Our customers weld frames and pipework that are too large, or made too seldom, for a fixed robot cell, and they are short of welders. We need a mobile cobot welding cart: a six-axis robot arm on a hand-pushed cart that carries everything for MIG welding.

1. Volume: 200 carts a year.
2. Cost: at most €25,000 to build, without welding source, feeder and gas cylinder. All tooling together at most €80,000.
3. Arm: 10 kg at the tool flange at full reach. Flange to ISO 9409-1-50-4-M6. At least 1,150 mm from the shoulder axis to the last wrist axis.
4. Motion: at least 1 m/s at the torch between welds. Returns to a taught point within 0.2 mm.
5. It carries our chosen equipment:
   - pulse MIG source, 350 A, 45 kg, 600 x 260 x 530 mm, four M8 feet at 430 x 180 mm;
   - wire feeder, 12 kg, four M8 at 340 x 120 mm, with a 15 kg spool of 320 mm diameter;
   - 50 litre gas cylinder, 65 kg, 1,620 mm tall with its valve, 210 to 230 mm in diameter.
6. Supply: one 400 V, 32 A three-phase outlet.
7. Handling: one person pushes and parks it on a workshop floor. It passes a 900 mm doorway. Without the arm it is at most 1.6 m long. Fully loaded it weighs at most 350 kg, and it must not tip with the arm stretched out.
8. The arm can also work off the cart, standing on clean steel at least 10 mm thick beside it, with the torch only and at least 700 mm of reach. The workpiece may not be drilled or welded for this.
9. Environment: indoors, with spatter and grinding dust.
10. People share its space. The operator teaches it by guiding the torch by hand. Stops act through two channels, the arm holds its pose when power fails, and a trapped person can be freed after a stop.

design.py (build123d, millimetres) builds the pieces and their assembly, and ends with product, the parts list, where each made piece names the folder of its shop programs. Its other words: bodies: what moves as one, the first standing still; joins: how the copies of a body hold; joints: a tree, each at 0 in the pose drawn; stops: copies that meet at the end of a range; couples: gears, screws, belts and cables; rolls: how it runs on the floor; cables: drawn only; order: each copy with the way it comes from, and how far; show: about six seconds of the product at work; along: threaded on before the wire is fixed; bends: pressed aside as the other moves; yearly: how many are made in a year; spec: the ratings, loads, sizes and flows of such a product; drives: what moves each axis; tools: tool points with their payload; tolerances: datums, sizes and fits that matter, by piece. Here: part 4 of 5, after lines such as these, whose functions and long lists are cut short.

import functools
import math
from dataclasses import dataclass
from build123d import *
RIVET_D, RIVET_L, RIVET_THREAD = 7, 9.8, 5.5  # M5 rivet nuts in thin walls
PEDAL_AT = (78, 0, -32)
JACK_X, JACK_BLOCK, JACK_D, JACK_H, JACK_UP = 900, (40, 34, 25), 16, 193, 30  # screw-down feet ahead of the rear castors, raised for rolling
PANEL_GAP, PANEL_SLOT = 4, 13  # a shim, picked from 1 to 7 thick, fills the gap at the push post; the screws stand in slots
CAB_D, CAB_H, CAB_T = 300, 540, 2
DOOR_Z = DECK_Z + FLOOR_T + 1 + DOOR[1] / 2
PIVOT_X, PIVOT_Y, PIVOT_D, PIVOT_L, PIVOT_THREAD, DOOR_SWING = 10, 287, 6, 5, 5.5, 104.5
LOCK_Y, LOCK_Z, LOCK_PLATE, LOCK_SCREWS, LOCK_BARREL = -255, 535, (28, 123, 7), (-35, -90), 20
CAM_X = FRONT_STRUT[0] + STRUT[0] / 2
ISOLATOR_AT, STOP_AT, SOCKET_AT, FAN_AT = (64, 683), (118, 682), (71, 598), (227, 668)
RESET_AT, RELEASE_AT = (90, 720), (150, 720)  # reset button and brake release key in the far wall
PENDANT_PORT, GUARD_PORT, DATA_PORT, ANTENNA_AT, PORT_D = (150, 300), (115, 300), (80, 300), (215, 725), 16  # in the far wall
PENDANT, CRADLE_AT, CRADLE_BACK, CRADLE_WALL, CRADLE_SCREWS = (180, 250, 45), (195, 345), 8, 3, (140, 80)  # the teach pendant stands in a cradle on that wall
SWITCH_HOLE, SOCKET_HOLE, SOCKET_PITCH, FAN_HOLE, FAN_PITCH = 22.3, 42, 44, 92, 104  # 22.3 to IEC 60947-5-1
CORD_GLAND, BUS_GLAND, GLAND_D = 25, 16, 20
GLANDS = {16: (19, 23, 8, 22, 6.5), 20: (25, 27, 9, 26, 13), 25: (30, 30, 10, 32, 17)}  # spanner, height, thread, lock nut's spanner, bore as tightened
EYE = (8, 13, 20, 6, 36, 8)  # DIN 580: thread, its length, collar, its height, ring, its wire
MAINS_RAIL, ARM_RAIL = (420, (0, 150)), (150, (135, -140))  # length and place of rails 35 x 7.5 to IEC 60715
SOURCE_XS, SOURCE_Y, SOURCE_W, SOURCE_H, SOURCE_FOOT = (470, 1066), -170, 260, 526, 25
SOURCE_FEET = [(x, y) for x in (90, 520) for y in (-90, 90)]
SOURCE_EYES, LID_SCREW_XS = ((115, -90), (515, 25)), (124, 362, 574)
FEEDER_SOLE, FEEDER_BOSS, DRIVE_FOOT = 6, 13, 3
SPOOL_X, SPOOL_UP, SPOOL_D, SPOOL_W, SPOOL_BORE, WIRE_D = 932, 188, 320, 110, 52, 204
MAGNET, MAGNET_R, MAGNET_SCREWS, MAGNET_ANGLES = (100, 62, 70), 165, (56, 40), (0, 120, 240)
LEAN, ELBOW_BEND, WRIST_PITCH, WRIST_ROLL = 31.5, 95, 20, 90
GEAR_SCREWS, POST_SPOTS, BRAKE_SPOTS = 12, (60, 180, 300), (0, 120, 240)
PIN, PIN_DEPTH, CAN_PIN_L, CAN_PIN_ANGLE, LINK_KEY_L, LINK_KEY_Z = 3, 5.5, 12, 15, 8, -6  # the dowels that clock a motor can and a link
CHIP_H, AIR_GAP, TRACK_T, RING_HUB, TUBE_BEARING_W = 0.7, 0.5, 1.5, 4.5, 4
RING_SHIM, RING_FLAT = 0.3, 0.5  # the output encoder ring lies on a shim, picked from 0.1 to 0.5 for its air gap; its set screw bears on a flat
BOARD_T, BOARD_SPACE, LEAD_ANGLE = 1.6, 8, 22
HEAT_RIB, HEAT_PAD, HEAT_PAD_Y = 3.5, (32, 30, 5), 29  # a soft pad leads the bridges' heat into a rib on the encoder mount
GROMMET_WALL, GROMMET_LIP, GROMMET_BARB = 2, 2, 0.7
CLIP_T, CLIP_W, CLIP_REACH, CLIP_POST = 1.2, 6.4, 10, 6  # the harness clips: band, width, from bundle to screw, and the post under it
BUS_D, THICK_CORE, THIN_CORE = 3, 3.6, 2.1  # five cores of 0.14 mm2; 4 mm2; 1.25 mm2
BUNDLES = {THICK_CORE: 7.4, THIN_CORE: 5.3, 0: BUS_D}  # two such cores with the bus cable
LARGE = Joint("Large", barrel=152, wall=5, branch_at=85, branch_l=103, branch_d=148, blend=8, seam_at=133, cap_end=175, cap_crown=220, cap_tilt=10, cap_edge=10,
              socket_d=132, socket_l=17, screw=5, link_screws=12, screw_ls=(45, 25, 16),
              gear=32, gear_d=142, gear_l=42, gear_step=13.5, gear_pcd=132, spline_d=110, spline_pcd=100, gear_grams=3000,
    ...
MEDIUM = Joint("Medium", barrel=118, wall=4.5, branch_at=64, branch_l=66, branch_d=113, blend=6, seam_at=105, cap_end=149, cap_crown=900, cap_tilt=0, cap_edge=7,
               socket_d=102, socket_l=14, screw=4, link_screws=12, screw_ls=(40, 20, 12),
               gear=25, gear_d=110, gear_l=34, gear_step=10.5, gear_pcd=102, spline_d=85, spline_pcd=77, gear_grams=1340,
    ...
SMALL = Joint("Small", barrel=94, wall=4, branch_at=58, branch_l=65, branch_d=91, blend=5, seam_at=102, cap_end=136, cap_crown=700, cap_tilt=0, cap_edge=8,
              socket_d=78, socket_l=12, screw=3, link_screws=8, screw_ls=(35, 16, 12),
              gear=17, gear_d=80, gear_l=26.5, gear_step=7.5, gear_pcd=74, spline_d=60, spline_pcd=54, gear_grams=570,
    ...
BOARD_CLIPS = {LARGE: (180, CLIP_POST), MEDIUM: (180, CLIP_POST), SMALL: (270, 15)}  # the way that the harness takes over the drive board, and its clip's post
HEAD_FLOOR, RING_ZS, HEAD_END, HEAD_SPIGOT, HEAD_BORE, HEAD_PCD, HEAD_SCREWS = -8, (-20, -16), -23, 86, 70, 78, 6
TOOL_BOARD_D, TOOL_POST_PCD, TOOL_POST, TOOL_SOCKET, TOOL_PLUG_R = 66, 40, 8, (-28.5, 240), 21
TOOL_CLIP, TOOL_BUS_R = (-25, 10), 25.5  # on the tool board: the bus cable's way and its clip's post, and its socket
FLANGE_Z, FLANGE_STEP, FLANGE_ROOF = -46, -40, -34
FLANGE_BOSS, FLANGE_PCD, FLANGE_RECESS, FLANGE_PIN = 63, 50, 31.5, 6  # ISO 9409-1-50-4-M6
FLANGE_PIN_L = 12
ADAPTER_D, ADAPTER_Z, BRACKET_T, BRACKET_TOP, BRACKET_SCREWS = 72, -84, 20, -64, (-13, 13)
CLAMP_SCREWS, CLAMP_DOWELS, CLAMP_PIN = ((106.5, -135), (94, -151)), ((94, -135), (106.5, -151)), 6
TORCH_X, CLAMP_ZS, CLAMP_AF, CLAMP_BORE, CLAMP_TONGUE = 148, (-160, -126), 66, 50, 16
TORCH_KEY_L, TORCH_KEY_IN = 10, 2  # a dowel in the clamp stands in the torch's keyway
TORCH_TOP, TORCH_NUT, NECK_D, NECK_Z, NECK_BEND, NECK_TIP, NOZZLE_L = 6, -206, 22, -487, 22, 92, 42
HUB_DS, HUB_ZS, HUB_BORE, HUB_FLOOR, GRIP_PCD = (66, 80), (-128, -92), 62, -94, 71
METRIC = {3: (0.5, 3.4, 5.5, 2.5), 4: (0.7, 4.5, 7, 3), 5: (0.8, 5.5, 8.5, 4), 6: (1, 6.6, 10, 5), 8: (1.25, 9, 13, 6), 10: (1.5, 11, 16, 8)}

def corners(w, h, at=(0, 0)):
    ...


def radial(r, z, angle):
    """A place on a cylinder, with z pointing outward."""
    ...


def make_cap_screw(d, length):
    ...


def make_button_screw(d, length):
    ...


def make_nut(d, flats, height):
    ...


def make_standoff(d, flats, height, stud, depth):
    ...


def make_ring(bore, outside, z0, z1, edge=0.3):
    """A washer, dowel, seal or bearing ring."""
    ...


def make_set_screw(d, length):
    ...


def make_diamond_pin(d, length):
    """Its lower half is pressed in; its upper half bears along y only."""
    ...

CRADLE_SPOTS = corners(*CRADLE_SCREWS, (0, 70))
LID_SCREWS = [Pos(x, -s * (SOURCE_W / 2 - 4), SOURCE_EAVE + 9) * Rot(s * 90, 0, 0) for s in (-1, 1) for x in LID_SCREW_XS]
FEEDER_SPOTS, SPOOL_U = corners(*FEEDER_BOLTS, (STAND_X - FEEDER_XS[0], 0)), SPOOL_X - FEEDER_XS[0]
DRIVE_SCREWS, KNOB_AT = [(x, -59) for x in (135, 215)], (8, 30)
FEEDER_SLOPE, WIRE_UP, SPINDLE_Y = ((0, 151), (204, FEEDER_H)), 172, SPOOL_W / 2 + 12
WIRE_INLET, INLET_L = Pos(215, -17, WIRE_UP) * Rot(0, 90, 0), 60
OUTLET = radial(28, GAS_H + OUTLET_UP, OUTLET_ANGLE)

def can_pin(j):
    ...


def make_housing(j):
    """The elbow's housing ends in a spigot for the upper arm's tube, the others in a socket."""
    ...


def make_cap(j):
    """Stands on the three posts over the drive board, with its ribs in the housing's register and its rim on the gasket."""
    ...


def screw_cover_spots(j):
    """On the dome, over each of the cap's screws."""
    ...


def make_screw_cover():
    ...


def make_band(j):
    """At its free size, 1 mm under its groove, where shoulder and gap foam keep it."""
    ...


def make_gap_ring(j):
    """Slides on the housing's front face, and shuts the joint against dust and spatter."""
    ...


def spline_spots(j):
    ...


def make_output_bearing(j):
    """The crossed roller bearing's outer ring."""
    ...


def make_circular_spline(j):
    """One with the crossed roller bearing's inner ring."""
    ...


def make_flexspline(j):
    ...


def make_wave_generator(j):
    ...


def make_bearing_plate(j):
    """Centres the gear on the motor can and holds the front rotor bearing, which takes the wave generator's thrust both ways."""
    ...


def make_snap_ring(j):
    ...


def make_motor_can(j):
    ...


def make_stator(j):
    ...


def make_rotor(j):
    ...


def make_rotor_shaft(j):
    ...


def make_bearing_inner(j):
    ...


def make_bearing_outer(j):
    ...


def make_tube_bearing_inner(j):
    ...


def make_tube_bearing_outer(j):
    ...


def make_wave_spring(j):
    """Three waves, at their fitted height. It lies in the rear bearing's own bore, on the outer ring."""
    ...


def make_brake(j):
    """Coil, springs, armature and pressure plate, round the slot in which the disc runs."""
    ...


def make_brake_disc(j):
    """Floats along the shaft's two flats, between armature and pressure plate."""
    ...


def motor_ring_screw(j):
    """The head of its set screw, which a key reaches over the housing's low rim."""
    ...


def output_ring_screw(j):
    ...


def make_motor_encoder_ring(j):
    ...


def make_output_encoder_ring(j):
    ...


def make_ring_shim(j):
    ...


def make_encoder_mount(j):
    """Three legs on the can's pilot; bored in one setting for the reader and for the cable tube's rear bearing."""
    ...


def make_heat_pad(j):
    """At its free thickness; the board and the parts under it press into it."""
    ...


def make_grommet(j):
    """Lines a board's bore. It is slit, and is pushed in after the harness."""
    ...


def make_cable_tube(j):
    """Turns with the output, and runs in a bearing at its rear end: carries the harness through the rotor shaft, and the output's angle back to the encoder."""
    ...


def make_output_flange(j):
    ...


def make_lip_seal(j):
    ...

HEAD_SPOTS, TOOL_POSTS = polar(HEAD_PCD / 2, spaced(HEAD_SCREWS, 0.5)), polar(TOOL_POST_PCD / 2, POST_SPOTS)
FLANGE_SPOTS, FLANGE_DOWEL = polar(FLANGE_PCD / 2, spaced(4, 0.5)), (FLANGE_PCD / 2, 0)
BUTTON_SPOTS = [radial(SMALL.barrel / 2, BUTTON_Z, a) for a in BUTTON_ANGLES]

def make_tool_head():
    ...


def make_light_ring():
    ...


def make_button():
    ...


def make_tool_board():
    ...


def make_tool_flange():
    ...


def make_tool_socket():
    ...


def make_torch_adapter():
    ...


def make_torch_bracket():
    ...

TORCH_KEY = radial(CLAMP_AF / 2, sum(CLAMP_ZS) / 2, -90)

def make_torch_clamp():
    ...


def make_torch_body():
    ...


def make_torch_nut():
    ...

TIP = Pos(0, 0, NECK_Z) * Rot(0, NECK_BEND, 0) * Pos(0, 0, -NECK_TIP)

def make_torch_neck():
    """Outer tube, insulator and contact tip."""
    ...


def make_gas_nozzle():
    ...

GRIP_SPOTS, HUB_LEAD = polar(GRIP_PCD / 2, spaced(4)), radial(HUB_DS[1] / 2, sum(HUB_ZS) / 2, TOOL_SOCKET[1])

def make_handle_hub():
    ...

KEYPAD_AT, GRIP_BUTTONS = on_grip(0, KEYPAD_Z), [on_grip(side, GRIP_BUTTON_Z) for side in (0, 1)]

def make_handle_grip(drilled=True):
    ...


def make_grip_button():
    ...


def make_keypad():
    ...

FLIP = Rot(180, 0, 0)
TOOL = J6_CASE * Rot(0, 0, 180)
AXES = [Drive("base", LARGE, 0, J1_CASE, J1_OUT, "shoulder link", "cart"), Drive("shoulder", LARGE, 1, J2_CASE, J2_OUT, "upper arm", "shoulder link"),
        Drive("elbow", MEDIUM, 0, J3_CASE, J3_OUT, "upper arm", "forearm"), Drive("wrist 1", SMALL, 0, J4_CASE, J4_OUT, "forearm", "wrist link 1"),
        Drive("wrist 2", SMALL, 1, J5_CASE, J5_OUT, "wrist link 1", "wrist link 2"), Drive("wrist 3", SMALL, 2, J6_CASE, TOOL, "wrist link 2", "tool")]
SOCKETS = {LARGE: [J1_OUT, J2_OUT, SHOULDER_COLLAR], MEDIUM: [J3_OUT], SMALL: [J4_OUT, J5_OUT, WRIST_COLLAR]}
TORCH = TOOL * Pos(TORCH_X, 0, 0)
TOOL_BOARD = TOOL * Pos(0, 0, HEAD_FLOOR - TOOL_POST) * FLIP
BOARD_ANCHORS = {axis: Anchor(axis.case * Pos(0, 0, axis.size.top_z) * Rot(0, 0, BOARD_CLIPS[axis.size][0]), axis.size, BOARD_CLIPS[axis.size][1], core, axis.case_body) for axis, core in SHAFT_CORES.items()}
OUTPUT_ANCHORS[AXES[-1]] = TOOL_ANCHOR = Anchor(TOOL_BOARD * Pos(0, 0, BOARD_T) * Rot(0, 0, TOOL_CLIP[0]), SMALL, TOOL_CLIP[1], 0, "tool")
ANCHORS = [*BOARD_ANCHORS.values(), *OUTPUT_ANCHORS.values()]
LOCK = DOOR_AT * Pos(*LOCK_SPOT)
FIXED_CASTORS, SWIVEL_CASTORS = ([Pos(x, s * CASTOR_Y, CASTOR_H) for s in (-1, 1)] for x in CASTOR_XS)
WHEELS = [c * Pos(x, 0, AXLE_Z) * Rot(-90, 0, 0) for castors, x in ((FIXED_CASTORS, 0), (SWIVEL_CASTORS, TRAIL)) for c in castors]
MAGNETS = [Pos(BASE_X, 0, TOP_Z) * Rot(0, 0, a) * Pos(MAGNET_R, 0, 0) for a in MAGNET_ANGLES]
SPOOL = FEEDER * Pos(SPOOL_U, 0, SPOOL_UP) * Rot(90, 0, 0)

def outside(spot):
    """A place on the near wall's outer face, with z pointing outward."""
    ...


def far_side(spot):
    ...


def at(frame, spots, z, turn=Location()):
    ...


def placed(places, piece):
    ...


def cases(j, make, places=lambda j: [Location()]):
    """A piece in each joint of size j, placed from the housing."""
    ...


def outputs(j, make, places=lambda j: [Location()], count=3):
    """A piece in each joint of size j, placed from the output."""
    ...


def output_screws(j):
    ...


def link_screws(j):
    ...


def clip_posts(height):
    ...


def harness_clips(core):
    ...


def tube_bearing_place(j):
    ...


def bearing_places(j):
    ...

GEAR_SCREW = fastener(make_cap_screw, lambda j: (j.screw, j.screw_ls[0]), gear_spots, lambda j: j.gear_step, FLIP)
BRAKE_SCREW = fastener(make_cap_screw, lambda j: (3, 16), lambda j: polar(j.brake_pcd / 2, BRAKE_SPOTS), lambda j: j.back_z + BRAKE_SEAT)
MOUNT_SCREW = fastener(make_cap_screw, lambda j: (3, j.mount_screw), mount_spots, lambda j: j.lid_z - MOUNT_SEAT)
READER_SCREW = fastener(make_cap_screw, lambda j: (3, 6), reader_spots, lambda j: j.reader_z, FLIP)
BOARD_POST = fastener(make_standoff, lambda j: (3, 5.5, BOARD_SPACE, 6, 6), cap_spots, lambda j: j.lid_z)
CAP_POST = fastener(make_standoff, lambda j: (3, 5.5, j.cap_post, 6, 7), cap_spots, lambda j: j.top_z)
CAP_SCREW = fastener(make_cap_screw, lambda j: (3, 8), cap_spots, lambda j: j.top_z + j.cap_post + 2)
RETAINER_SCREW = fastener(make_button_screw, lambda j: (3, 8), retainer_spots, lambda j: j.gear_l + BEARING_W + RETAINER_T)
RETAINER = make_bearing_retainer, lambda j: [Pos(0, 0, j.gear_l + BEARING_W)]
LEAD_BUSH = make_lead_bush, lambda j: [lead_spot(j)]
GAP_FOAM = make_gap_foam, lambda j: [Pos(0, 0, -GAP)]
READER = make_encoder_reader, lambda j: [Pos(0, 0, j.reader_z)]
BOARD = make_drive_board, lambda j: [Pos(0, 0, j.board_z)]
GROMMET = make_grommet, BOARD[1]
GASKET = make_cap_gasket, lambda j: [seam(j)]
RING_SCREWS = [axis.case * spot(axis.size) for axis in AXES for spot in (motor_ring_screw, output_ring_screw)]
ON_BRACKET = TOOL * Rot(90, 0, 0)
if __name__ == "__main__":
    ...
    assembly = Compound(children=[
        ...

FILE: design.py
        *cases(LARGE, *READER_SCREW),  # Large reader screw
        *cases(LARGE, *READER),  # Large encoder reader
        *cases(LARGE, *BOARD_POST),  # Large board post
        *cases(LARGE, *BOARD),  # Large drive board
        *cases(LARGE, *GROMMET),  # Large grommet
        *cases(LARGE, make_heat_pad),  # Large heat pad
        *cases(LARGE, *CAP_POST),  # Large cap post
        *cases(LARGE, *GASKET),  # Large cap gasket
        *cases(LARGE, make_cap),  # Large cap
        *cases(LARGE, *CAP_SCREW),  # Large cap screw
        *outputs(LARGE, make_gap_ring),  # Large gap ring
        *outputs(LARGE, *GAP_FOAM),  # Large gap foam
        *link_screws(LARGE),  # Large link screw
        *placed(SOCKETS[LARGE], make_band(LARGE)),  # Large band

        *cases(MEDIUM, make_housing),  # Medium housing
        *cases(MEDIUM, make_motor_can),  # Medium motor can
        *cases(MEDIUM, *LEAD_BUSH),  # Medium lead bush
        *cases(MEDIUM, make_stator),  # Medium stator
        *cases(MEDIUM, make_wave_spring),  # Medium wave spring
        *cases(MEDIUM, make_rotor_shaft),  # Medium rotor shaft
        *cases(MEDIUM, make_rotor),  # Medium rotor
        *cases(MEDIUM, make_bearing_inner, bearing_places),  # Medium bearing inner ring
        *cases(MEDIUM, make_bearing_outer, bearing_places),  # Medium bearing outer ring
        *cases(MEDIUM, make_bearing_plate),  # Medium bearing plate
        *cases(MEDIUM, *RETAINER),  # Medium bearing retainer
        *cases(MEDIUM, *RETAINER_SCREW),  # Medium retainer screw
        *cases(MEDIUM, make_snap_ring),  # Medium snap ring
        *cases(MEDIUM, make_wave_generator),  # Medium wave generator
        *cases(MEDIUM, make_flexspline),  # Medium flexspline
        *cases(MEDIUM, make_output_bearing),  # Medium crossed roller ring
        *outputs(MEDIUM, make_circular_spline),  # Medium circular spline
        *cases(MEDIUM, *GEAR_SCREW),  # Medium gear screw
        *outputs(MEDIUM, make_output_flange),  # Medium output flange
        *cases(MEDIUM, make_cable_tube),  # Medium cable tube
        *outputs(MEDIUM, make_lip_seal),  # Medium lip seal
        *output_screws(MEDIUM),  # Medium output screw
        *cases(MEDIUM, make_brake),  # Medium brake
        *cases(MEDIUM, make_brake_disc),  # Medium brake disc
        *cases(MEDIUM, *BRAKE_SCREW),  # Medium brake screw
        *cases(MEDIUM, make_motor_encoder_ring),  # Medium motor encoder ring
        *cases(MEDIUM, make_ring_shim),  # Medium ring shim
        *cases(MEDIUM, make_output_encoder_ring),  # Medium output encoder ring
        *cases(MEDIUM, make_tube_bearing_inner, tube_bearing_place),  # Medium tube bearing inner ring
        *cases(MEDIUM, make_tube_bearing_outer, tube_bearing_place),  # Medium tube bearing outer ring
        *cases(MEDIUM, make_encoder_mount),  # Medium encoder mount
        *cases(MEDIUM, *MOUNT_SCREW),  # Medium mount screw
        *cases(MEDIUM, *READER_SCREW),  # Medium reader screw
        *cases(MEDIUM, *READER),  # Medium encoder reader
        *cases(MEDIUM, *BOARD_POST),  # Medium board post
        *cases(MEDIUM, *BOARD),  # Medium drive board
        *cases(MEDIUM, *GROMMET),  # Medium grommet
        *cases(MEDIUM, make_heat_pad),  # Medium heat pad
        *cases(MEDIUM, *CAP_POST),  # Medium cap post
        *cases(MEDIUM, *GASKET),  # Medium cap gasket
        *cases(MEDIUM, make_cap),  # Medium cap
        *cases(MEDIUM, *CAP_SCREW),  # Medium cap screw
        *outputs(MEDIUM, make_gap_ring),  # Medium gap ring
        *outputs(MEDIUM, *GAP_FOAM),  # Medium gap foam
        *link_screws(MEDIUM),  # Medium link screw
        *placed(SOCKETS[MEDIUM], make_band(MEDIUM)),  # Medium band

        *cases(SMALL, make_housing),  # Small housing
        *cases(SMALL, make_motor_can),  # Small motor can
        *cases(SMALL, *LEAD_BUSH),  # Small lead bush
        *cases(SMALL, make_stator),  # Small stator
        *cases(SMALL, make_wave_spring),  # Small wave spring
        *cases(SMALL, make_rotor_shaft),  # Small rotor shaft
        *cases(SMALL, make_rotor),  # Small rotor
        *cases(SMALL, make_bearing_inner, bearing_places),  # Small bearing inner ring
        *cases(SMALL, make_bearing_outer, bearing_places),  # Small bearing outer ring
        *cases(SMALL, make_bearing_plate),  # Small bearing plate
        *cases(SMALL, *RETAINER),  # Small bearing retainer
        *cases(SMALL, *RETAINER_SCREW),  # Small retainer screw
        *cases(SMALL, make_snap_ring),  # Small snap ring
        *cases(SMALL, make_wave_generator),  # Small wave generator
        *cases(SMALL, make_flexspline),  # Small flexspline
        *cases(SMALL, make_output_bearing),  # Small crossed roller ring
        *outputs(SMALL, make_circular_spline),  # Small circular spline
        *cases(SMALL, *GEAR_SCREW),  # Small gear screw
        *outputs(SMALL, make_output_flange, count=2),  # Small output flange
        *cases(SMALL, make_cable_tube),  # Small cable tube
        *outputs(SMALL, make_lip_seal),  # Small lip seal
        *output_screws(SMALL),  # Small output screw
        *cases(SMALL, make_brake),  # Small brake
        *cases(SMALL, make_brake_disc),  # Small brake disc
        *cases(SMALL, *BRAKE_SCREW),  # Small brake screw
        *cases(SMALL, make_motor_encoder_ring),  # Small motor encoder ring
        *cases(SMALL, make_ring_shim),  # Small ring shim
        *cases(SMALL, make_output_encoder_ring),  # Small output encoder ring
        *cases(SMALL, make_tube_bearing_inner, tube_bearing_place),  # Small tube bearing inner ring
        *cases(SMALL, make_tube_bearing_outer, tube_bearing_place),  # Small tube bearing outer ring
        *cases(SMALL, make_encoder_mount),  # Small encoder mount
        *cases(SMALL, *MOUNT_SCREW),  # Small mount screw
        *cases(SMALL, *READER_SCREW),  # Small reader screw
        *cases(SMALL, *READER),  # Small encoder reader
        *cases(SMALL, *BOARD_POST),  # Small board post
        *cases(SMALL, *BOARD),  # Small drive board
        *cases(SMALL, *GROMMET),  # Small grommet
        *cases(SMALL, *CAP_POST),  # Small cap post
        *cases(SMALL, *GASKET),  # Small cap gasket
        *cases(SMALL, make_cap),  # Small cap
        *cases(SMALL, *CAP_SCREW),  # Small cap screw
        *outputs(SMALL, make_gap_ring),  # Small gap ring
        *outputs(SMALL, *GAP_FOAM),  # Small gap foam
        *link_screws(SMALL),  # Small link screw
        *placed(SOCKETS[SMALL], make_band(SMALL)),  # Small band

        *clip_posts(CLIP_POST),  # Short clip post
        *clip_posts(BOARD_CLIPS[SMALL][1]),  # Long clip post
        *clip_posts(TOOL_CLIP[1]),  # Tool clip post
        *placed([a.foot * Pos(0, 0, -BOARD_T) * FLIP for a in (*BOARD_ANCHORS.values(), TOOL_ANCHOR)], make_nut(3, 5.5, 2.4)),  # Clip nut
        *harness_clips(THICK_CORE),  # Arm harness clip
        *harness_clips(THIN_CORE),  # Wrist harness clip
        *harness_clips(0),  # Bus clip
        *placed([a.foot * Pos(0, 0, a.post + 2 * CLIP_T) for a in ANCHORS], make_button_screw(3, 6)),  # Clip screw
        *placed([axis.case * Pos(*can_pin(axis.size)[0], axis.size.seat_z + PIN_DEPTH - CAN_PIN_L) for axis in AXES], make_ring(0, PIN, 0, CAN_PIN_L)),  # Can dowel
        *placed(RING_SCREWS, make_set_screw(3, 4)),  # Ring set screw
        *placed([axis.case * spot for axis in AXES for spot in screw_cover_spots(axis.size)], make_screw_cover()),  # Screw cover
        TOOL * make_tool_head(),  # Tool head-1
        *placed([TOOL * spot for spot in BUTTON_SPOTS], make_button()),  # Teach button
        *placed(at(TOOL, TOOL_POSTS, HEAD_FLOOR, FLIP), make_standoff(3, 5.5, TOOL_POST, 6, 5)),  # Tool board post
        TOOL_BOARD * make_tool_board(),  # Tool board-1
        TOOL_BOARD * make_grommet(SMALL),  # Small grommet-4
        *placed(at(TOOL_BOARD, TOOL_POSTS, BOARD_T), make_cap_screw(3, 6)),  # Tool board screw
        TOOL * make_light_ring(),  # Light ring-1
        TOOL * make_tool_flange(),  # Tool flange-1
        *placed(at(TOOL, HEAD_SPOTS, FLANGE_STEP + 4.5, FLIP), make_cap_screw(4, 20)),  # Tool flange screw
        TOOL * radial(SMALL.barrel / 2, *TOOL_SOCKET) * make_tool_socket(),  # Tool connector-1
        TOOL * Pos(*FLANGE_DOWEL, FLANGE_Z - FLANGE_PIN_L / 2) * make_diamond_pin(FLANGE_PIN, FLANGE_PIN_L),  # Flange dowel-1
        TOOL * make_torch_adapter(),  # Torch adapter-1
        TOOL * make_torch_bracket(),  # Torch bracket-1
        *placed(at(TOOL, [(x, 0) for x in BRACKET_SCREWS], ADAPTER_Z + 9, FLIP) + at(ON_BRACKET, CLAMP_SCREWS, 7 - BRACKET_T / 2, FLIP), make_cap_screw(6, 20)),  # Bracket screw
        *placed(at(ON_BRACKET, CLAMP_DOWELS, 0), make_ring(0, CLAMP_PIN, 0, 20)),  # Clamp dowel
        TOOL * make_torch_clamp(),  # Torch clamp-1
        TORCH * TORCH_KEY * Pos(0, 0, -TORCH_KEY_L) * make_ring(0, CLAMP_PIN, 0, TORCH_KEY_L),  # Torch dowel-1
        TORCH * Pos(0, CLAMP_BORE / 2 - 0.03, sum(CLAMP_ZS) / 2) * Rot(-90, 0, 0) * Pos(0, 0, 8) * make_set_screw(8, 8),  # Torch set screw-1
        TORCH * make_torch_body(),  # Torch body-1
        TORCH * make_torch_nut(),  # Torch nut-1
        TORCH * make_torch_neck(),  # Torch neck-1
        TORCH * TIP * make_gas_nozzle(),  # Gas nozzle-1
        TOOL * make_handle_hub(),  # Handle hub-1
        *placed(at(TOOL, FLANGE_SPOTS, HUB_FLOOR, FLIP), make_cap_screw(6, 60)),  # Tool screw
        TOOL * make_handle_grip(),  # Handle grip-1
        *placed(at(TOOL, GRIP_SPOTS, HUB_ZS[0] - 4, FLIP), make_cap_screw(3, 10)),  # Grip screw
        TOOL * KEYPAD_AT * make_keypad(),  # Keypad-1
        *placed([TOOL * spot for spot in GRIP_BUTTONS], make_grip_button()),  # Grip button
    ])


# The product

YEARLY = 200
X, Y, Z = Vector(1, 0, 0), Vector(0, 1, 0), Vector(0, 0, 1)
DARK, LIGHT, WHITE, CAP_GREY = "#47494b paint", "#c9cbcd paint", "#e4e5e9 paint", "#c3c7d3 plastic"
STEEL, SHEET, ALU, CAST = "mild steel S235", "steel DC01", "aluminium 6061-T6", "aluminium A356"


def xyz(v):
    return [round(c, 4) for c in v]


def point(frame, x=0.0, y=0.0, z=0.0):
    return xyz((frame * Pos(x, y, z)).position)


def way(frame, x=0.0, y=0.0, z=1.0):
    return [round(c, 6) for c in ((frame * Pos(x, y, z)).position - frame.position).normalized()]


def named(name, count=1, first=1):
    return [f"{name}-{k}" for k in range(first, first + count)]


def ones(*names):
    return [f"{name}-1" for name in names]


def of(axis, kind, count=1):
    """The copies of one kind in one joint."""
    return named(f"{axis.size.name} {kind}", count, axis.index * count + 1)


def each(axis, *kinds):
    return [copy for kind in kinds for copy in of(axis, kind)]


def made(name, material, finish, folder=None, **more):
    return {name: {"folder": folder or name.lower().replace(" ", "_"), "material": material, "finish": finish, **more}}


def bought(sold_as, parts):
    """The parts of one unit: name to (material, finish, grams, threads...)."""
    return {name: {"bought": sold_as, "material": material, "finish": finish, "grams": round(grams, 1), **({"threads": sum(threads, [])} if threads else {})} for name, (material, finish, grams, *threads) in parts.items()}


def springy(sold_as, name, *data):
    return {name: {**bought(sold_as, {name: data})[name], "flexible": True}}


def standard(**kinds):
    return {name.replace("_", " "): {"bought": size} for name, size in kinds.items()}


def thread(d, pitch, start, end, male=False):
    return {"male": male, "d": d, "pitch": pitch, "from": xyz(start), "to": xyz(end)}


def threads(spots, d, z0, z1, male=False, pitch=None):
    return [thread(d, pitch or METRIC[d][0], (x, y, z0), (x, y, z1), male) for x, y in spots]


MIDDLE = [(0, 0)]


def standoff(name, d, height, stud, depth):
    return bought(f"steel hexagon spacer M{d} x {height}, male and female", {name: ("steel", "zinc steel", d * d * height / 50, threads(MIDDLE, d, 0, -stud, True), threads(MIDDLE, d, height, height - depth))})


def set_screw_hole(place, r):
    """The thread of an encoder ring, from its bore to the radius r."""
    return [thread(3, 0.5, point(place, z=-4), point(place, z=r - math.hypot(place.position.X, place.position.Y)))]


def panel_switch(sold_as, name, head, colour):
    return bought(sold_as, {f"{name} bezel": ("PA6", "black plastic", 14, threads(MIDDLE, 22, 0, -12, True, 1.5)), f"{name} {head}": ("PA6", colour, 14),
                            f"{name} contacts": ("PA6", "grey plastic", 32, threads(MIDDLE, 22, -CAB_T, -CAB_T - 12, pitch=1.5))})


def gland(name, d):
    return bought(f"cable gland M{d} x 1.5", {name: ("PA6", "black plastic", d * d / 32, threads(MIDDLE, d, 0, -GLANDS[d][2], True, 1.5))})


def gland_nut(name, d):
    return bought(f"lock nut M{d} x 1.5", {name: ("PA6", "black plastic", d / 7, threads(MIDDLE, d, 0, 5, pitch=1.5))})

def joint_pieces(j):
    n, g, (spring_bore, strip, _, force) = j.name, j.gear_grams, j.spring
    gear = f"strain wave reducer, hat type, size {j.gear}, 100 to 1, high torque, with crossed roller bearing"
    motor = f"frameless torque motor {j.stator_d} x {j.stack}, {j.motor_nm} N m, 48 V, {j.motor_rpm} rpm winding"
    bearing = "BEARING 6804" if j is SMALL else "ball bearing 6806-2RS, 30 x 42 x 7"
    pieces = {
        **made(f"{n} housing", CAST, WHITE), **made(f"{n} cap", "ABS", CAP_GREY), **made(f"{n} cap gasket", "foam", "dark grey foam"),
        **made(f"{n} band", "silicone", "#c9ccd5 plastic"), **made(f"{n} gap ring", "PTFE", "white plastic"), **made(f"{n} rotor shaft", "alloy steel 42CrMo4", "bright steel"),
        **made(f"{n} drive board", "FR4", "green"), **made(f"{n} gap foam", "foam", "dark grey foam"),
        **made(f"{n} bearing retainer", SHEET, "zinc steel", "small_bearing_retainer" if j is SMALL else "large_bearing_retainer"),
        **bought(gear, {f"{n} flexspline": ("alloy steel", "bright steel", 0.07 * g), f"{n} crossed roller ring": ("bearing steel", "blackened steel", 0.39 * g), f"{n} wave generator": ("alloy steel", "bright steel", 0.12 * g),
                        f"{n} circular spline": ("alloy steel", "grey steel", 0.42 * g, threads(spline_spots(j), j.screw, 0, 3 * j.screw))}),
        **bought(motor, {f"{n} stator": ("electrical steel and copper", "copper", j.motor_grams[0]), f"{n} rotor": ("steel and magnets", "nickel", j.motor_grams[1])}),
        **bought(bearing, {f"{n} bearing inner ring": ("bearing steel", "bright steel", 0.3 * j.journal), f"{n} bearing outer ring": ("bearing steel", "bright steel", 0.55 * j.journal)}),
        **bought(f"slim spring-applied brake {j.brake_nm} N m, 24 V, hollow shaft", {f"{n} brake": ("mild steel S235", "zinc steel", 0.9 * j.brake_grams), f"{n} brake disc": ("steel with linings", "blackened steel", 0.1 * j.brake_grams)}),
        **bought(f"thin ball bearing {6700 if j is SMALL else 6704}-ZZ, {j.tube_seat} x {j.tube_bearing_d} x {TUBE_BEARING_W}",
                 {f"{n} tube bearing inner ring": ("bearing steel", "bright steel", j.tube_seat ** 2 / 170), f"{n} tube bearing outer ring": ("bearing steel", "bright steel", 0.17 * j.tube_seat)}),
        **bought(f"absolute magnetic encoder ring on a set screw hub, bore {j.nose_d}", {f"{n} motor encoder ring": ("steel", "blackened steel", 1.5 * j.journal, set_screw_hole(motor_ring_screw(j), j.journal / 2 + 11))}),
        **bought(f"absolute magnetic encoder ring on a set screw hub, bore {j.ring_seat}", {f"{n} output encoder ring": ("steel", "blackened steel", 0.6 * j.journal, set_screw_hole(output_ring_screw(j), j.ring_hub_d / 2))}),
        **bought(f"reading board {j.skirt_d} for two magnetic encoder rings, 20 bit, 3.3 V", {f"{n} encoder reader": ("FR4", "green", j.skirt_d ** 2 / 400)}),
        **bought(f"rotary shaft lip seal {j.nose_d} x {j.seal_d} x {j.seal_w}", {f"{n} lip seal": ("rubber NBR", "black rubber", 2)}),
        **springy(f"wave spring washer for bearing {6201 if j is SMALL else 6004}, {j.bearing_d - 0.4} x {spring_bore} x {strip}, {force} N", f"{n} wave spring", "spring steel", "bright steel", 0.7 if j is SMALL else 1.6),
        **springy(f"shaft circlip without lugs WR {j.journal} x {j.snap_ring[2]}, groove {j.snap_ring[0]}", f"{n} snap ring", "spring steel", "blackened steel", math.prod(j.snap_ring) / 39),
        **bought(f"slit push-in rubber grommet for a {j.board_bore} mm hole, bore {j.board_bore - 2 * GROMMET_WALL}, {BOARD_T} mm panel", {f"{n} grommet": ("rubber", "black rubber", 0.5 if j is SMALL else 1)}),
        **bought(f"shim ring {j.ring_seat} x {j.shim_d} x {RING_SHIM}, steel, DIN 988", {f"{n} ring shim": ("steel", "bright steel", j.ring_seat / 30)}),
        **bought(f"silicone sleeve for a {j.lead_hole} mm hole", {f"{n} lead bush": ("silicone", "black rubber", 0.1)}),
        **standoff(f"{n} board post", 3, BOARD_SPACE, 6, 6), **standoff(f"{n} cap post", 3, j.cap_post, 6, 7),
        f"{n} gear screw": {"bought": f"ISO4762 M{j.screw}x{j.screw_ls[0]}"}, f"{n} output screw": {"bought": f"ISO4762 M{j.screw}x{j.screw_ls[1]}"},
        f"{n} link screw": {"bought": f"ISO10642 M{j.screw}x{j.screw_ls[2]}"}, f"{n} brake screw": {"bought": "ISO4762 M3x16"}, f"{n} cap screw": {"bought": "ISO4762 M3x8", "finish": "stainless steel"},
        f"{n} mount screw": {"bought": f"ISO4762 M3x{j.mount_screw}"}, f"{n} reader screw": {"bought": "ISO4762 M3x6"}, f"{n} retainer screw": {"bought": "ISO7380 M3x8"},
    }
    if j is not SMALL:
        pieces |= bought("soft thermal gap pad {} x {} x {}, 5 W/m K, self-adhesive".format(*HEAT_PAD), {f"{n} heat pad": ("silicone", "grey rubber", 14)})
    for kind in ("motor can", "bearing plate", "output flange", "cable tube", "encoder mount"):
        pieces |= made(f"{n} {kind}", ALU, "aluminium")
    return pieces


CLIPS = {THICK_CORE: "Arm harness clip", THIN_CORE: "Wrist harness clip", 0: "Bus clip"}
CLIP_POSTS = {CLIP_POST: "Short clip post", BOARD_CLIPS[SMALL][1]: "Long clip post", TOOL_CLIP[1]: "Tool clip post"}
PIECES = {
    **{k: v for name in ("Deck", "Side rail", "Front rail", "Cross rail", "Push post", "Cylinder bar", "Strap lug", "Castor pad", "Jack block", "Cylinder tray", "Tray rim", "Cylinder saddle", "Feeder stand", "Sleeve") for k, v in made(name, STEEL, DARK).items()},
    **{k: v for name in ("Cabinet floor", "Door post", "Cabinet post", "Front beam", "Rear beam", "Top plate", "Base post") for k, v in made(name, STEEL, LIGHT).items()},
    **{k: v for name in ("Switch wall", "Far wall", "Door", "Back cover", "Cover strip") for k, v in made(name, SHEET, LIGHT).items()},
    **made("Push bar", STEEL, DARK, "cylinder_bar"), **made("Side panel", SHEET, "#595a5b paint"), **made("Mounting plate", "galvanised steel DX51D", "zinc steel"), **made("Grab handle", "stainless steel 304", "stainless steel"),
    **made("Door seal", "foam", "black foam"), **made("Cover gasket", "foam", "black foam"), **made("Carrier plate", STEEL, "zinc steel"), **made("Foot", ALU, WHITE), **made("Elbow fitting", CAST, WHITE),
    **made("Shoulder collar", ALU, WHITE), **made("Wrist collar", ALU, WHITE), **made("Upper arm tube", ALU, "#dfe0dd paint"), **made("Forearm tube", ALU, "#dfe0dd paint"),
    **made("Tool head", ALU, WHITE), **made("Light ring", "acrylic", "#2fd8dc plastic"), **made("Tool board", "FR4", "green"), **made("Tool flange", ALU, "aluminium"),
    **made("Torch adapter", ALU, "aluminium"), **made("Torch bracket", ALU, "aluminium"), **made("Torch clamp", ALU, "aluminium"),
    **made("Handle hub", ALU, "#232325 paint"), **made("Handle grip", "ABS", "black plastic"),
    **joint_pieces(LARGE), **joint_pieces(MEDIUM), **joint_pieces(SMALL),
    **standard(Panel_screw="ISO4762 M5x20", Cover_screw="ISO4762 M5x16", Cover_stud="STUD M5x12", Cover_nut="ISO4032 M5", Plate_screw="ISO4762 M5x16", Cam_screw="ISO4762 M5x8", Feeder_screw="ISO4762 M5x8", Cradle_screw="ISO4762 M5x8", Lock_screw="ISO4762 M4x6", Fan_screw="ISO4762 M4x6", Unit_screw="ISO4762 M4x6",
               Socket_screw="ISO4762 M3x8", Castor_screw="ISO4762 M8x16", Equipment_screw="ISO4762 M8x16", Handle_screw="ISO4762 M8x20", Clinch_nut="CLINCH M3",
               Cabinet_bolt="ISO4762 M8x60", Cabinet_nut="ISO7040 M8", Strap_bolt="ISO4762 M8x12",
               Can_dowel="ISO2338 3x12", Link_dowel="ISO2338 3x8", Tube_dowel="ISO2338 4x8", Torch_dowel="ISO2338 6x10", Ring_set_screw="ISO4026 M3x4", Clip_screw="ISO7380 M3x6", Clip_nut="ISO4032 M3",
               Magnet_screw="ISO4762 M6x16", Foot_bolt="ISO4762 M10x30", Foot_nut="ISO7040 M10", Foot_dowel="ISO2338 8x16", Clamp_dowel="ISO2338 6x20",
               Tool_board_screw="ISO4762 M3x6", Tool_flange_screw="ISO4762 M4x20", Bracket_screw="ISO4762 M6x20", Tool_screw="ISO4762 M6x60", Grip_screw="ISO4762 M3x10", Torch_set_screw="ISO4026 M8x8"),
    **standoff("Tool board post", 3, TOOL_POST, 6, 5),
    **bought("knurled blind rivet nut M5, reduced head, as set", {"Rivet nut": ("steel", "zinc steel", 1.6, threads(MIDDLE, 5, RIVET_THREAD - RIVET_L, -RIVET_L))}),
    **bought("large washer ISO7093 M5, 15 x 1", {"Cam washer": ("steel", "zinc steel", 1.2)}),
    **bought("large or penny washer ISO7093 M5, 15 x 1, zinc steel", {"Panel washer": ("steel", "zinc steel", 1.2)}),
    **bought(f"spacer washer 5.3 x 15 x {PANEL_GAP}", {"Panel shim": ("steel", "blackened steel", 4.8)}),
    **bought("cylinder strap 25 wide with cam buckle and two end plates, 250 kg", {"Cylinder strap": ("polyester webbing", "black fabric", 25), "Strap plate": ("steel", "zinc steel", 17), "Strap buckle": ("zinc", "zinc steel", 45)}),
    **bought("diamond locating pin 6 x 12", {"Flange dowel": ("hardened steel", "bright steel", 2)}),
    **bought("self-adhesive screw cover 11 x 0.2", {"Screw cover": ("PC", CAP_GREY, 0.1)}),
    **{k: v for height, name in CLIP_POSTS.items() for k, v in standoff(name, 3, height, 6, 4.5).items()},
    **{k: v for core, name in CLIPS.items() for k, v in springy(f"nylon P-clip {math.floor(BUNDLES[core])} mm, {CLIP_W} wide, M3", name, "PA6", "black plastic", 0.4).items()},
    **bought("earth stud M4 with toothed lock washer, ring lug and nut", {"Earth stud": ("steel", "zinc steel", 4, threads(MIDDLE, 4, 0, -5, True))}),
    **bought("weld-on earth stud M4 with toothed lock washer, ring lug and nut", {"Welded earth stud": ("steel", "zinc steel", 4)}),
    **bought("weld-on stud M6 with rope eye and lock nut", {"Rope anchor": ("steel", "zinc steel", 8)}),
    **bought("ribbed plug for square tube 40 x 40 x 2", {"Tube plug": ("LDPE", "#47494b plastic", 8)}),
    **bought("heavy fixed castor 125 x 40, rubber tyre, 200 kg", {"Fixed castor fork": ("steel", "#3a3b3c paint", 850), "Fixed castor wheel": ("aluminium", "aluminium", 300), "Fixed castor tyre": ("rubber", "black rubber", 380)}),
    **bought("heavy swivel castor 125 x 40 with total brake, rubber tyre, 200 kg",
             {"Swivel castor plate": ("steel", "#3a3b3c paint", 600), "Swivel castor fork": ("steel", "#3a3b3c paint", 700), "Swivel castor pedal": ("steel", "#3a3b3c paint", 120),
              "Swivel castor wheel": ("aluminium", "aluminium", 300), "Swivel castor tyre": ("rubber", "black rubber", 380)}),
    **bought("levelling foot M16 x 180, swivelling plate 60, 5 kN", {"Jack foot": ("steel", "zinc steel", 500, threads(MIDDLE, JACK_D, 24, JACK_H, True, 2))}),
    **bought("eye bolt DIN580 M8, 140 kg, stainless A2", {"Eye bolt": ("stainless steel 304", "stainless steel", 47, threads(MIDDLE, EYE[0], 0, -EYE[1], True))}),
    **bought("shoulder screw 6 x 5, M5", {"Door pivot": ("steel", "zinc steel", 5, threads(MIDDLE, 5, 0, -PIVOT_THREAD, True))}),
    **bought("PTFE washer 6.2 x 12 x 1", {"Door washer": ("PTFE", "white plastic", 0.2)}),
    **bought("cabinet handle lock with detent and cam", {"Door lock housing": ("zinc", "chrome", 130, threads([(0, v) for v in LOCK_SCREWS], 4, 0, -6)),
                                                       "Door lock handle": ("zinc", "chrome", 110, threads(MIDDLE, 5, CAM_X + 2.8, CAM_X - 9)), "Door lock cam": ("steel", "zinc steel", 25)}),
    **bought("lockable main switch, 3 pole, 400 V 40 A, central fixing", {"Isolator plate": ("PA6", "#e0b400 plastic", 45, threads(MIDDLE, 22, 0, -12, True, 1.5)), "Isolator knob": ("PA6", "#c8161d plastic", 35),
                                                                          "Isolator contacts": ("PA6", "grey plastic", 150, threads(MIDDLE, 22, -CAB_T, -CAB_T - 12, pitch=1.5))}),
    **panel_switch("emergency stop button, 22 mm, twist release, two opening contacts", "Emergency stop", "head", "#e0202a plastic"),
    **panel_switch("momentary push button, 22 mm, one closing contact", "Reset", "button", "blue plastic"),
    **panel_switch("key switch, 22 mm, spring return, one change-over and two opening contacts", "Release", "key", "chrome"),
    **bought("teach pendant 24 V 8 W, Ethernet, with two-channel emergency stop, three-position enabling switch and 8 m cable", {"Teach pendant": ("PC-ABS V0", "#2b2b2d plastic", 1100), "Pendant stop": ("PA6", "#e0202a plastic", 10)}),
    **bought("wall cradle for the teach pendant, with M5 brass inserts", {"Pendant cradle": ("PA6", "black plastic", 290, threads(CRADLE_SPOTS, 5, -CRADLE_BACK, -1))}),
    **{k: v for sold_as, name, material, finish, grams in (("panel socket M12, 17 pins, M16 thread, with the pendant's plug", "Pendant connector", "zinc", "nickel", 45),
                                                           ("panel socket M12, 8 pins, M16 thread, with its bridging plug", "Safety connector", "zinc", "nickel", 35),
                                                           ("Ethernet panel socket M12, D-coded, M16 thread, with its cap", "Data connector", "zinc", "nickel", 25),
                                                           ("puck antenna 2.4 and 5 GHz, M16 thread", "Antenna", "ABS", "black plastic", 35))
       for k, v in bought(sold_as, {name: (material, finish, grams, threads(MIDDLE, PORT_D, 0, -10, True, 1.5))}).items()},
    **bought(f"brass lock nut M{PORT_D} x 1.5", {"Connector nut": ("brass", "nickel", 9, threads(MIDDLE, PORT_D, 0, 5, pitch=1.5))}),
    **bought("panel socket outlet 230 V 10 A", {"Mains socket": ("PC V0", "white plastic", 50)}),
    **bought("louvred filter fan 116 x 116, 24 V 4 W, with M4 brass inserts", {"Filter fan": ("ABS V0", "#d5d6d8 plastic", 260, threads(corners(FAN_PITCH, FAN_PITCH), 4, 0, 5.5))}),
    **bought("filter mat G3 with adhesive rim", {"Filter mat": ("felt", "light grey felt", 8)}),
    **bought("elbow cable gland M20 x 1.5 for a 13 mm cable", {"Cable gland": ("zinc", "nickel", 70, threads(MIDDLE, GLAND_D, 0, 10, True, 1.5))}), **gland_nut("Arm connector nut", GLAND_D),
    **gland("Cord gland", CORD_GLAND), **gland("Bus gland", BUS_GLAND), **gland_nut("Cord gland nut", CORD_GLAND), **gland_nut("Bus gland nut", BUS_GLAND),
    **bought("fanless robot controller 24 V 40 W, CAN and Ethernet, with two-channel safety inputs and output", {"Robot controller": ("aluminium", "black anodised aluminium", 1900)}),
    **bought("wireless router 24 V 5 W", {"Router": ("ABS", "grey plastic", 180)}),
    **bought("enclosed power supply 230 V to 48 V 2000 W", {"Arm supply": ("aluminium", "aluminium", 1950)}),
    **bought("shunt regulator with braking resistor, 56 V 200 W", {"Shunt regulator": ("aluminium", "aluminium", 280)}),
    **bought("buffer unit 24 V with 1 Ah battery, charger and 2 A fuse, passing its supply on through a diode", {"Release battery": ("PC-ABS V0", "black plastic", 700)}),
    **{k: v for name, (length, _) in (("DIN rail", MAINS_RAIL), ("Short DIN rail", ARM_RAIL)) for k, v in bought(f"top-hat rail 35 x 7.5, {length} long", {name: ("steel", "zinc steel", length / 3)}).items()},
    **bought("circuit breaker, 3 pole, 400 V 32 A, with rail clip", {"Circuit breaker": ("PA6 V0", "white plastic", 350)}),
    **bought("residual current breaker with overload trip, 230 V 10 A 30 mA, with rail clip", {"Residual current breaker": ("PA6 V0", "white plastic", 220)}),
    **bought("circuit breaker, 1 pole and neutral, 230 V 16 A, with rail clip", {"Supply breaker": ("PA6 V0", "white plastic", 120)}),
    **bought("circuit breaker, 1 pole, 60 V DC 30 A, with rail clip", {"Arm breaker": ("PA6 V0", "white plastic", 120)}),
    **bought("fuse terminal with fuse 2 A, with rail clip", {"Fuse terminal": ("PA6 V0", "grey plastic", 20)}),
    **bought("power supply 230 V to 24 V 120 W, with rail clip", {"Logic supply": ("aluminium", "aluminium", 450)}),
    **bought("two-channel safety relay 24 V, with monitored reset, instant and 0.5 s delayed contacts, and rail clip", {"Safety relay": ("PA6 V0", "yellow plastic", 190)}),
    **bought("contactor 60 V DC 50 A, coil 24 V, with mirror contact and rail clip", {"Contactor": ("PA6 V0", "grey plastic", 380)}),
    **bought("contactor, 3 pole, 400 V 32 A, coil 24 V, with mirror contact and rail clip", {"Source contactor": ("PA6 V0", "grey plastic", 530)}),
    **bought("five-way terminal block 10 mm2, with rail clip", {"Terminal row": ("PA6 V0", "grey plastic", 110)}),
    **bought("pulse MIG welding source 350 A, 400 V", {"Welding source case": ("steel", "#464543 paint", 43000, threads(SOURCE_FEET, 8, 0, 16)), "Welding source lid": ("PC-ABS V0", "#d8434a plastic", 2000, threads(SOURCE_EYES, 8, SOURCE_H, SOURCE_H - 15),
                                                                                                                                                 [thread(5, 0.8, point(p), point(p, z=-10)) for p in LID_SCREWS]),
                                                         "Welding source panel": ("steel", "black paint", 600), "Welding source screw": ("steel", "blackened steel", 2.5, threads(MIDDLE, 5, 0, -8, True))}),
    **bought("four-roll wire feeder 24 V with gas valve",
             {"Wire feeder frame": ("steel", "#b0383c paint", 7000, threads(FEEDER_SPOTS, 8, 0, FEEDER_BOSS), threads(DRIVE_SCREWS, 5, 0, FEEDER_SOLE), [thread(16, 2, (SPOOL_U, SPINDLE_Y, SPOOL_UP), (SPOOL_U, SPINDLE_Y + 12, SPOOL_UP))]),
              "Wire feeder drive": ("aluminium", "#2c2c2e paint", 4300, [thread(12, 1.5, point(WIRE_INLET), point(WIRE_INLET, z=-10))]),
              "Wire feeder inlet": ("steel", "chrome", 120, threads(MIDDLE, 12, 0, -10, True, 1.5)), "Wire feeder panel": ("PC", "black plastic", 40),
              "Wire feeder knob": ("ABS", "#1f7a3a plastic", 10)}),
    **bought("braked spool hub on its spindle", {"Spool spindle": ("steel", "zinc steel", 380, threads(MIDDLE, 16, -SPINDLE_Y, -SPINDLE_Y - 12, True, 2)),
                                                 "Spool hub": ("PA6", "#8d8d8d plastic", 260, threads(MIDDLE, 48, SPOOL_W / 2, SPOOL_W / 2 + 10, True, 3))}),
    **bought("spool retaining nut M48 x 3", {"Spool nut": ("PA6", "#8d8d8d plastic", 30, threads(MIDDLE, 48, SPOOL_W / 2, SPOOL_W / 2 + 10, pitch=3))}),
    **bought("five-pole mains plug 400 V 32 A", {"Mains plug": ("PA6", "#c8161d plastic", 300)}),
    **bought("magnetic work clamp 400 A", {"Work clamp": ("brass", "brass", 800)}),
    **bought("spool of welding wire 1.2 mm, 15 kg", {"Spool": ("PS", "#242424 plastic", 750), "Welding wire": ("stainless steel 304", "bright steel", 15000)}),
    **bought("shielding gas cylinder 50 l with valve", {"Gas cylinder": ("steel", "#a9aaad paint", 65000, [thread(21.8, 1.81, point(OUTLET, z=4), point(OUTLET, z=18), True)])}),
    **bought("preset gas regulator, 20 l/min", {"Gas regulator": ("brass", "brass", 450, threads(MIDDLE, 21.8, 4, 18, pitch=1.81))}),
    **bought("switchable permanent magnet with T handle and detent, 180 kg", {"Switch magnet": ("steel", "bright steel", 2600, threads(corners(*MAGNET_SCREWS), 6, MAGNET[2], MAGNET[2] - 12)), "Magnet handle": ("steel", "chrome", 150)}),
    **bought("sealed plunger switch 6 x 30, 24 V, one closing contact, with twin lead", {"Post switch": ("stainless steel 304", "stainless steel", 5)}),
    **bought("keyed power and bus connector M20, 60 V 50 A, with its plug", {"Arm connector": ("zinc", "black paint", 90, threads(MIDDLE, GLAND_D, 0, -10, True, 1.5))}),
    **bought("keyed tool connector M8 x 1, 8 pins, with its plug", {"Tool connector": ("brass", "nickel", 8, threads(MIDDLE, 8, 0, -10, True, 1))}),
    **bought("hose holder with band clip for a 90 mm tube", {"Hose holder": ("stainless steel 304", "stainless steel", 110)}),
    **bought("sealed dome push button 11 mm", {"Teach button": ("PC", "#d5d7dc plastic", 1)}),
    **bought("sealed metal push button 9 mm", {"Grip button": ("stainless steel 304", "stainless steel", 2)}),
    **bought("membrane keypad, six keys and two button inputs, RS485, self-adhesive", {"Keypad": ("PC", "#b9babc plastic", 6)}),
    **bought("robot MIG torch 350 A, gas cooled, 22 degree neck, keyed body, with 3 m hose", {"Torch body": ("PA6-GF30", "#2b2b2d plastic", 620, threads(MIDDLE, 42, CLAMP_ZS[0], TORCH_NUT + 12, True, 1.5)),
                                                                                "Torch nut": ("PA6-GF30", "#2b2b2d plastic", 90, threads(MIDDLE, 42, CLAMP_ZS[0], TORCH_NUT + 11, pitch=1.5)),
                                                                                "Torch neck": ("stainless steel 304", "chrome", 650), "Gas nozzle": ("copper", "chrome", 45)}),
}

# Bodies and joints

BODIES = {name: [] for name in ("cart", "shoulder link", "upper arm", "forearm", "wrist link 1", "wrist link 2", "tool")}
JOINS, JOINTS, COUPLES, DRIVES = [], [], [], []
# With 10 kg at full reach the shoulder bears 275 N m and the elbow 125. Their gears allow 281 and 140 N m on average and 433 and 204 at a peak.
# Their motors give 0.208 and 0.139 N m an ampere: at 70 %, the boards' 21 and 15 A make 308 and 147 N m all day, and the peaks take 29 and 20 A.
# The brakes hold 404 and 202 N m, and falling in at speed they load the gears with 360 and 170.
RATINGS = {"base": ((-175, 175), 170, 330, 120), "shoulder": ((LEAN - 175, LEAN + 175), 280, 430, 120), "elbow": ((-160 - ELBOW_BEND, 160 - ELBOW_BEND), 140, 200, 180),
           "wrist 1": ((-175, 175), 30, 55, 180), "wrist 2": ((-175 - WRIST_ROLL, 175 - WRIST_ROLL), 30, 55, 180), "wrist 3": ((-175, 175), 30, 55, 180)}
RATIO = 101  # flexspline held, circular spline turning


def hinge(name, on, moves, frame, copies=(), **more):
    BODIES.setdefault(moves, []).extend(copies)
    JOINTS.append({"name": name, "type": "hinge", "on": on, "moves": moves, "at": point(frame), "axis": way(frame), **more})


def socket_copies(j, k):
    return named(f"{j.name} link screw", j.link_screws, k * j.link_screws + 1), [f"{j.name} band-{k + 1}"]


def in_joint(axis, name, count=1):
    """The copies of a piece that joints of all sizes share."""
    return named(name, count, count * AXES.index(axis) + 1)


def link_dowel(j, k):
    return f"Link dowel-{sum(len(SOCKETS[size]) for size in list(SOCKETS)[:list(SOCKETS).index(j)]) + k + 1}"


def anchor_copies(anchor):
    """Its post, clip and screw."""
    so_far = ANCHORS[:ANCHORS.index(anchor) + 1]
    return [f"{CLIP_POSTS[anchor.post]}-{sum(a.post == anchor.post for a in so_far)}", f"{CLIPS[anchor.core]}-{sum(a.core == anchor.core for a in so_far)}", f"Clip screw-{len(so_far)}"]


def heat_pad(axis):
    return [] if axis.size is SMALL else of(axis, "heat pad")


def output_hub(axis):
    return "Tool head-1" if axis.out is TOOL else of(axis, "output flange")[0]


for axis in AXES:
    j, name = axis.size, axis.name
    (span, rated, peak, speed), ring_screws = RATINGS[name], in_joint(axis, "Ring set screw", 2)
    shaft, tube, inner, outer = of(axis, "rotor shaft")[0], of(axis, "cable tube")[0], of(axis, "bearing inner ring", 2), of(axis, "bearing outer ring", 2)
    BODIES[axis.case_body] += each(axis, "housing", "motor can", "stator", "wave spring", "bearing plate", "flexspline", "crossed roller ring", "brake", "encoder mount", "tube bearing outer ring", "encoder reader", "drive board", "cap gasket", "cap") + outer
    BODIES[axis.case_body] += each(axis, "lead bush", "bearing retainer", "grommet") + heat_pad(axis) + in_joint(axis, "Can dowel") + in_joint(axis, "Clip nut") + in_joint(axis, "Screw cover", 3) + of(axis, "reader screw", 2)
    BODIES[axis.case_body] += of(axis, "gear screw", GEAR_SCREWS) + [c for kind in ("retainer screw", "brake screw", "mount screw", "board post", "cap post", "cap screw") for c in of(axis, kind, 3)]
    BODIES[axis.out_body] += each(axis, "circular spline", "cable tube", "lip seal", "ring shim", "output encoder ring", "tube bearing inner ring", "gap ring", "gap foam") + [output_hub(axis), ring_screws[1]] + of(axis, "output screw", j.link_screws)
    housing_turns = j is LARGE
    hinge(name, *((axis.out_body, axis.case_body) if housing_turns else (axis.case_body, axis.out_body)), axis.case, range=list(span))
    hinge(f"{name} rotor", axis.case_body, f"{name} rotor", axis.case, each(axis, "rotor shaft", "rotor", "snap ring", "wave generator", "brake disc", "motor encoder ring") + inner + ring_screws[:1])
    COUPLES.append({"follows": f"{name} rotor", "drive": name, "ratio": -RATIO if housing_turns else RATIO, "between": each(axis, "wave generator", "flexspline" if housing_turns else "circular spline"), "unit": True})
    DRIVES.append({"joint": name, "by": each(axis, "stator", "rotor"), "rated": rated, "peak": peak, "speed": speed, "brake": True})
    JOINS += [[c, shaft, "glue"] for c in each(axis, "rotor", "wave generator")] + [[c, shaft, "press"] for c in inner] + [[*of(axis, "tube bearing inner ring"), tube, "press"]]
    JOINS += [[c, *of(axis, "cap"), "glue"] for c in in_joint(axis, "Screw cover", 3)] + [each(axis, "lead bush", "motor can") + ["press"], [*in_joint(axis, "Can dowel"), *of(axis, "housing"), "press"]]
    JOINS += [each(axis, "stator", "motor can") + ["glue"], [tube, output_hub(axis), "glue"], [*of(axis, "lip seal"), output_hub(axis), "press"]] + [[c, *of(axis, "encoder mount"), "glue"] for c in heat_pad(axis)]
for anchor in ANCHORS:
    BODIES[anchor.body] += anchor_copies(anchor)

for j, bodies in ((LARGE, ("cart", "shoulder link", "upper arm")), (MEDIUM, ("forearm",)), (SMALL, ("wrist link 1", "wrist link 2", "forearm"))):
    for k, body in enumerate(bodies):
        BODIES[body] += sum(socket_copies(j, k), []) + [link_dowel(j, k)]
        JOINS += [[link_dowel(j, k), f"{j.name} output flange-{k + 1}" if k < 2 else "Shoulder collar-1" if j is LARGE else "Wrist collar-1", "press"]]
BODIES["upper arm"] += ones("Shoulder collar", "Upper arm tube") + named("Tube dowel", 2)
BODIES["forearm"] += ones("Elbow fitting", "Forearm tube", "Wrist collar", "Hose holder") + named("Tube dowel", 2, 3)
BODIES["tool"] += ones("Tool board", "Light ring", "Tool flange", "Tool connector", "Flange dowel", "Torch adapter", "Torch bracket", "Torch clamp", "Torch dowel", "Torch set screw", "Torch body", "Torch nut", "Torch neck", "Gas nozzle", "Handle hub", "Handle grip", "Keypad")
BODIES["tool"] += [c for name, count in (("Teach button", 2), ("Grip button", 2), ("Tool board post", 3), ("Tool board screw", 3), ("Tool flange screw", HEAD_SCREWS), ("Bracket screw", 4), ("Clamp dowel", 2), ("Tool screw", 4), ("Grip screw", 4)) for c in named(name, count)]
BODIES["tool"] += ["Small grommet-4", "Clip nut-7"]

for k, side in enumerate(("near", "far")):
    fork, pedal = f"Swivel castor fork-{k + 1}", f"Swivel castor pedal-{k + 1}"
    hinge(f"{side} front wheel", "cart", f"{side} front wheel", WHEELS[k], [f"Fixed castor {part}-{k + 1}" for part in ("wheel", "tyre")])
    hinge(f"{side} swivel", "cart", f"{side} fork", SWIVEL_CASTORS[k], [fork])
    hinge(f"{side} rear wheel", f"{side} fork", f"{side} rear wheel", WHEELS[2 + k], [f"Swivel castor {part}-{k + 1}" for part in ("wheel", "tyre")])
    hinge(f"{side} brake", f"{side} fork", f"{side} pedal", SWIVEL_CASTORS[k] * Pos(*PEDAL_AT) * Rot(-90, 0, 0), [pedal], range=[0, 15], holds_by=[pedal, fork])
for k, magnet in enumerate(MAGNETS, 1):
    hinge(f"magnet {k}", "cart", f"magnet handle {k}", magnet * Pos(0, 0, MAGNET[2]), [f"Magnet handle-{k}"], range=[0, 180], holds_by=[f"Magnet handle-{k}", f"Switch magnet-{k}"])
hinge("door", "cart", "door", Pos(PIVOT_X, PIVOT_Y, DOOR_Z) * FLIP, ones("Door", "Door lock housing", "Welded earth stud", "Rope anchor") + named("Lock screw", 2), range=[0, DOOR_SWING], after={"latch": 90})
hinge("latch", "door", "door handle", LOCK, ones("Door lock handle", "Door lock cam", "Cam washer", "Cam screw"), range=[0, 90], holds_by=ones("Door lock handle", "Door lock housing"))
hinge("isolator", "cart", "isolator knob", outside(ISOLATOR_AT), ones("Isolator knob"), range=[-90, 0], holds_by=ones("Isolator knob", "Isolator plate"))
hinge("emergency stop", "cart", "stop head", outside(STOP_AT) * FLIP, ones("Emergency stop head"), type="slide", range=[0, 5], holds_by=ones("Emergency stop head", "Emergency stop bezel"))
hinge("reset", "cart", "reset button", far_side(RESET_AT) * FLIP, ones("Reset button"), type="slide", range=[0, 4], holds_by=ones("Reset button", "Reset bezel"))
hinge("brake release", "cart", "release key", far_side(RELEASE_AT), ones("Release key"), range=[-90, 0], holds_by=ones("Release key", "Release bezel"))
hinge("spool", "cart", "spool", SPOOL, ones("Spool hub", "Spool nut", "Spool", "Welding wire"))

RAILS, POSTS, STRUTS = named("Side rail", 2), named("Push post", 2), named("Door post", 2) + named("Cabinet post", 2)
WELDS = ([("Deck-1", c) for c in RAILS + named("Cross rail", 3) + ones("Front rail", "Feeder stand")] + [(rail, c) for rail in RAILS for c in ones("Front rail") + named("Cross rail", 2)]
         + [(post, c) for post in POSTS for c in ("Cross rail-3", "Cylinder bar-1", "Push bar-1")] + list(zip(RAILS, POSTS)) + list(zip(named("Jack block", 2), RAILS)) + list(zip(named("Castor pad", 4), RAILS * 2))
         + list(zip(named("Castor pad", 4), ["Front rail-1"] * 2 + ["Cross rail-3"] * 2)) + list(zip(named("Sleeve", 6), RAILS * 2 + ["Cross rail-1"] * 2)) + [("Cylinder tray-1", "Cross rail-3"), ("Tray rim-1", "Cylinder tray-1")]
         + list(zip(named("Cylinder saddle", 2), ones("Cylinder bar", "Push bar"))) + list(zip(named("Strap lug", 4), ["Cylinder bar-1"] * 2 + ["Push bar-1"] * 2)) + [(c, "Top plate-1") for c in named("Base post", 3)]
         + list(zip(named("Welded earth stud", 4), ones("Door", "Cabinet floor", "Back cover", "Deck"))) + list(zip(named("Rope anchor", 2), ("Door-1", "Front beam-2")))
         + [(plate, c) for plate in ones("Cabinet floor", "Top plate") for c in STRUTS + ones("Switch wall", "Far wall")] + list(zip(STRUTS, ones("Switch wall", "Far wall")))
         + [(strip, c) for strip, plate in zip(named("Cover strip", 2), ones("Cabinet floor", "Top plate")) for c in ones("Switch wall", "Far wall") + [plate]]
         + [(beam, c) for beam, ends in (("Front beam-1", STRUTS[:2] + ones("Top plate")), ("Front beam-2", STRUTS[:2] + ones("Cabinet floor")), ("Rear beam-1", STRUTS[2:] + ones("Top plate"))) for c in ends])
MAINS_UNITS = ones("Circuit breaker", "Residual current breaker", "Supply breaker", "Logic supply", "Fuse terminal", "Safety relay") + named("Source contactor", 2) + named("Terminal row", 3)
ARM_UNITS = ones("Arm breaker") + named("Contactor", 2)
JOINS += [[a, b, "weld"] for a, b in WELDS] + [[c, "DIN rail-1", "clamp"] for c in MAINS_UNITS] + [[c, "Short DIN rail-1", "clamp"] for c in ARM_UNITS] + [[a, b, "press"] for a, b in zip(named("Tube plug", 2), POSTS)]
# Screws in the arm and the castors' screws go in with thread locker, dowels and bonded hubs with retaining compound. Flange sealant on the gears' faces keeps their grease in.
# The encoder rings lie against their shoulders; their set screws bear on flats, at 0.4 N m with thread locker.
JOINS += [ones(a, b) + ["glue"] for a, b in (("Upper arm tube", "Shoulder collar"), ("Upper arm tube", "Medium housing"), ("Forearm tube", "Elbow fitting"), ("Forearm tube", "Wrist collar"),
                                             ("Door seal", "Door post"), ("Filter mat", "Switch wall"), ("Light ring", "Tool head"), ("Keypad", "Handle grip"), ("Wire feeder panel", "Wire feeder frame"),
                                             ("Welding source panel", "Welding source case"))]
JOINS += [[c, "Tool head-1", "glue"] for c in named("Teach button", 2)] + [[c, "Handle grip-1", "glue"] for c in named("Grip button", 2)] + [[c, "Top plate-1", "magnet"] for c in named("Switch magnet", 3)]
RIVETED = ["Push post-1"] * 2 + ["Switch wall-1"] * 2 + ["Deck-1"] * 2 + ["Far wall-1"] * 2 + ["Push post-2"] * 2 + ["Deck-1"] * 2 + ["Switch wall-1"] * 3 + ["Far wall-1"] * 3 + [STRUTS[3]] * 2 + [STRUTS[2]] * 2
JOINS += [[f"Rivet nut-{k}", wall, "crimp"] for k, wall in enumerate(RIVETED, 1)] + [[c, "Switch wall-1", "press"] for c in named("Clinch nut", 4)]
JOINS += [[f"Cover stud-{k + 1}", f"Cover strip-{k // 2 + 1}", "press"] for k in range(4)] + [[c, host, "press"] for c, host in zip(named("Tube dowel", 4), ones("Shoulder collar", "Medium housing", "Elbow fitting", "Wrist collar"))]
JOINS += [[c, "Carrier plate-1", "press"] for c in named("Foot dowel", 2)] + [[c, "Torch clamp-1", "press"] for c in named("Clamp dowel", 2) + ones("Torch dowel")] + [ones(*pair) + ["press"] for pair in (("Flange dowel", "Torch adapter"), ("Wire feeder knob", "Wire feeder panel"))]
JOINS += [ones("Hose holder", "Forearm tube") + ["clamp"], ones("Gas cylinder", "Cylinder tray") + ["rests"], ones("Mains plug", "Deck") + ["rests"], ones("Work clamp", "Deck") + ["rests"]]
JOINS += [ones("Teach pendant", "Pendant cradle") + ["rests"]] + [[a, b, "glue"] for a, b in zip(named("Post switch", 3), named("Base post", 3))]

# Order of assembly


def put(copies, direction=None, travel=0):
    copies = [copies] if isinstance(copies, str) else copies
    return {"put": copies, **({"from": list(direction), "travel": travel} if direction is not None else {})}


def led(copies, *moves):
    """Put in by several straight moves, listed from its place outward."""
    return {"put": [copies] if isinstance(copies, str) else copies, "path": [xyz(move) for move in moves]}


def group(name, *steps):
    return {"group": name, "steps": list(steps)}


def singly(copies, places, travel):
    """Each from its own side."""
    return [put(copy, way(place), travel) for copy, place in zip(copies, places)]


def clip_steps(anchor):
    """Post, then the clip round the harness, then its screw."""
    return [put(copy, way(anchor.frame), 25) for copy in anchor_copies(anchor)]
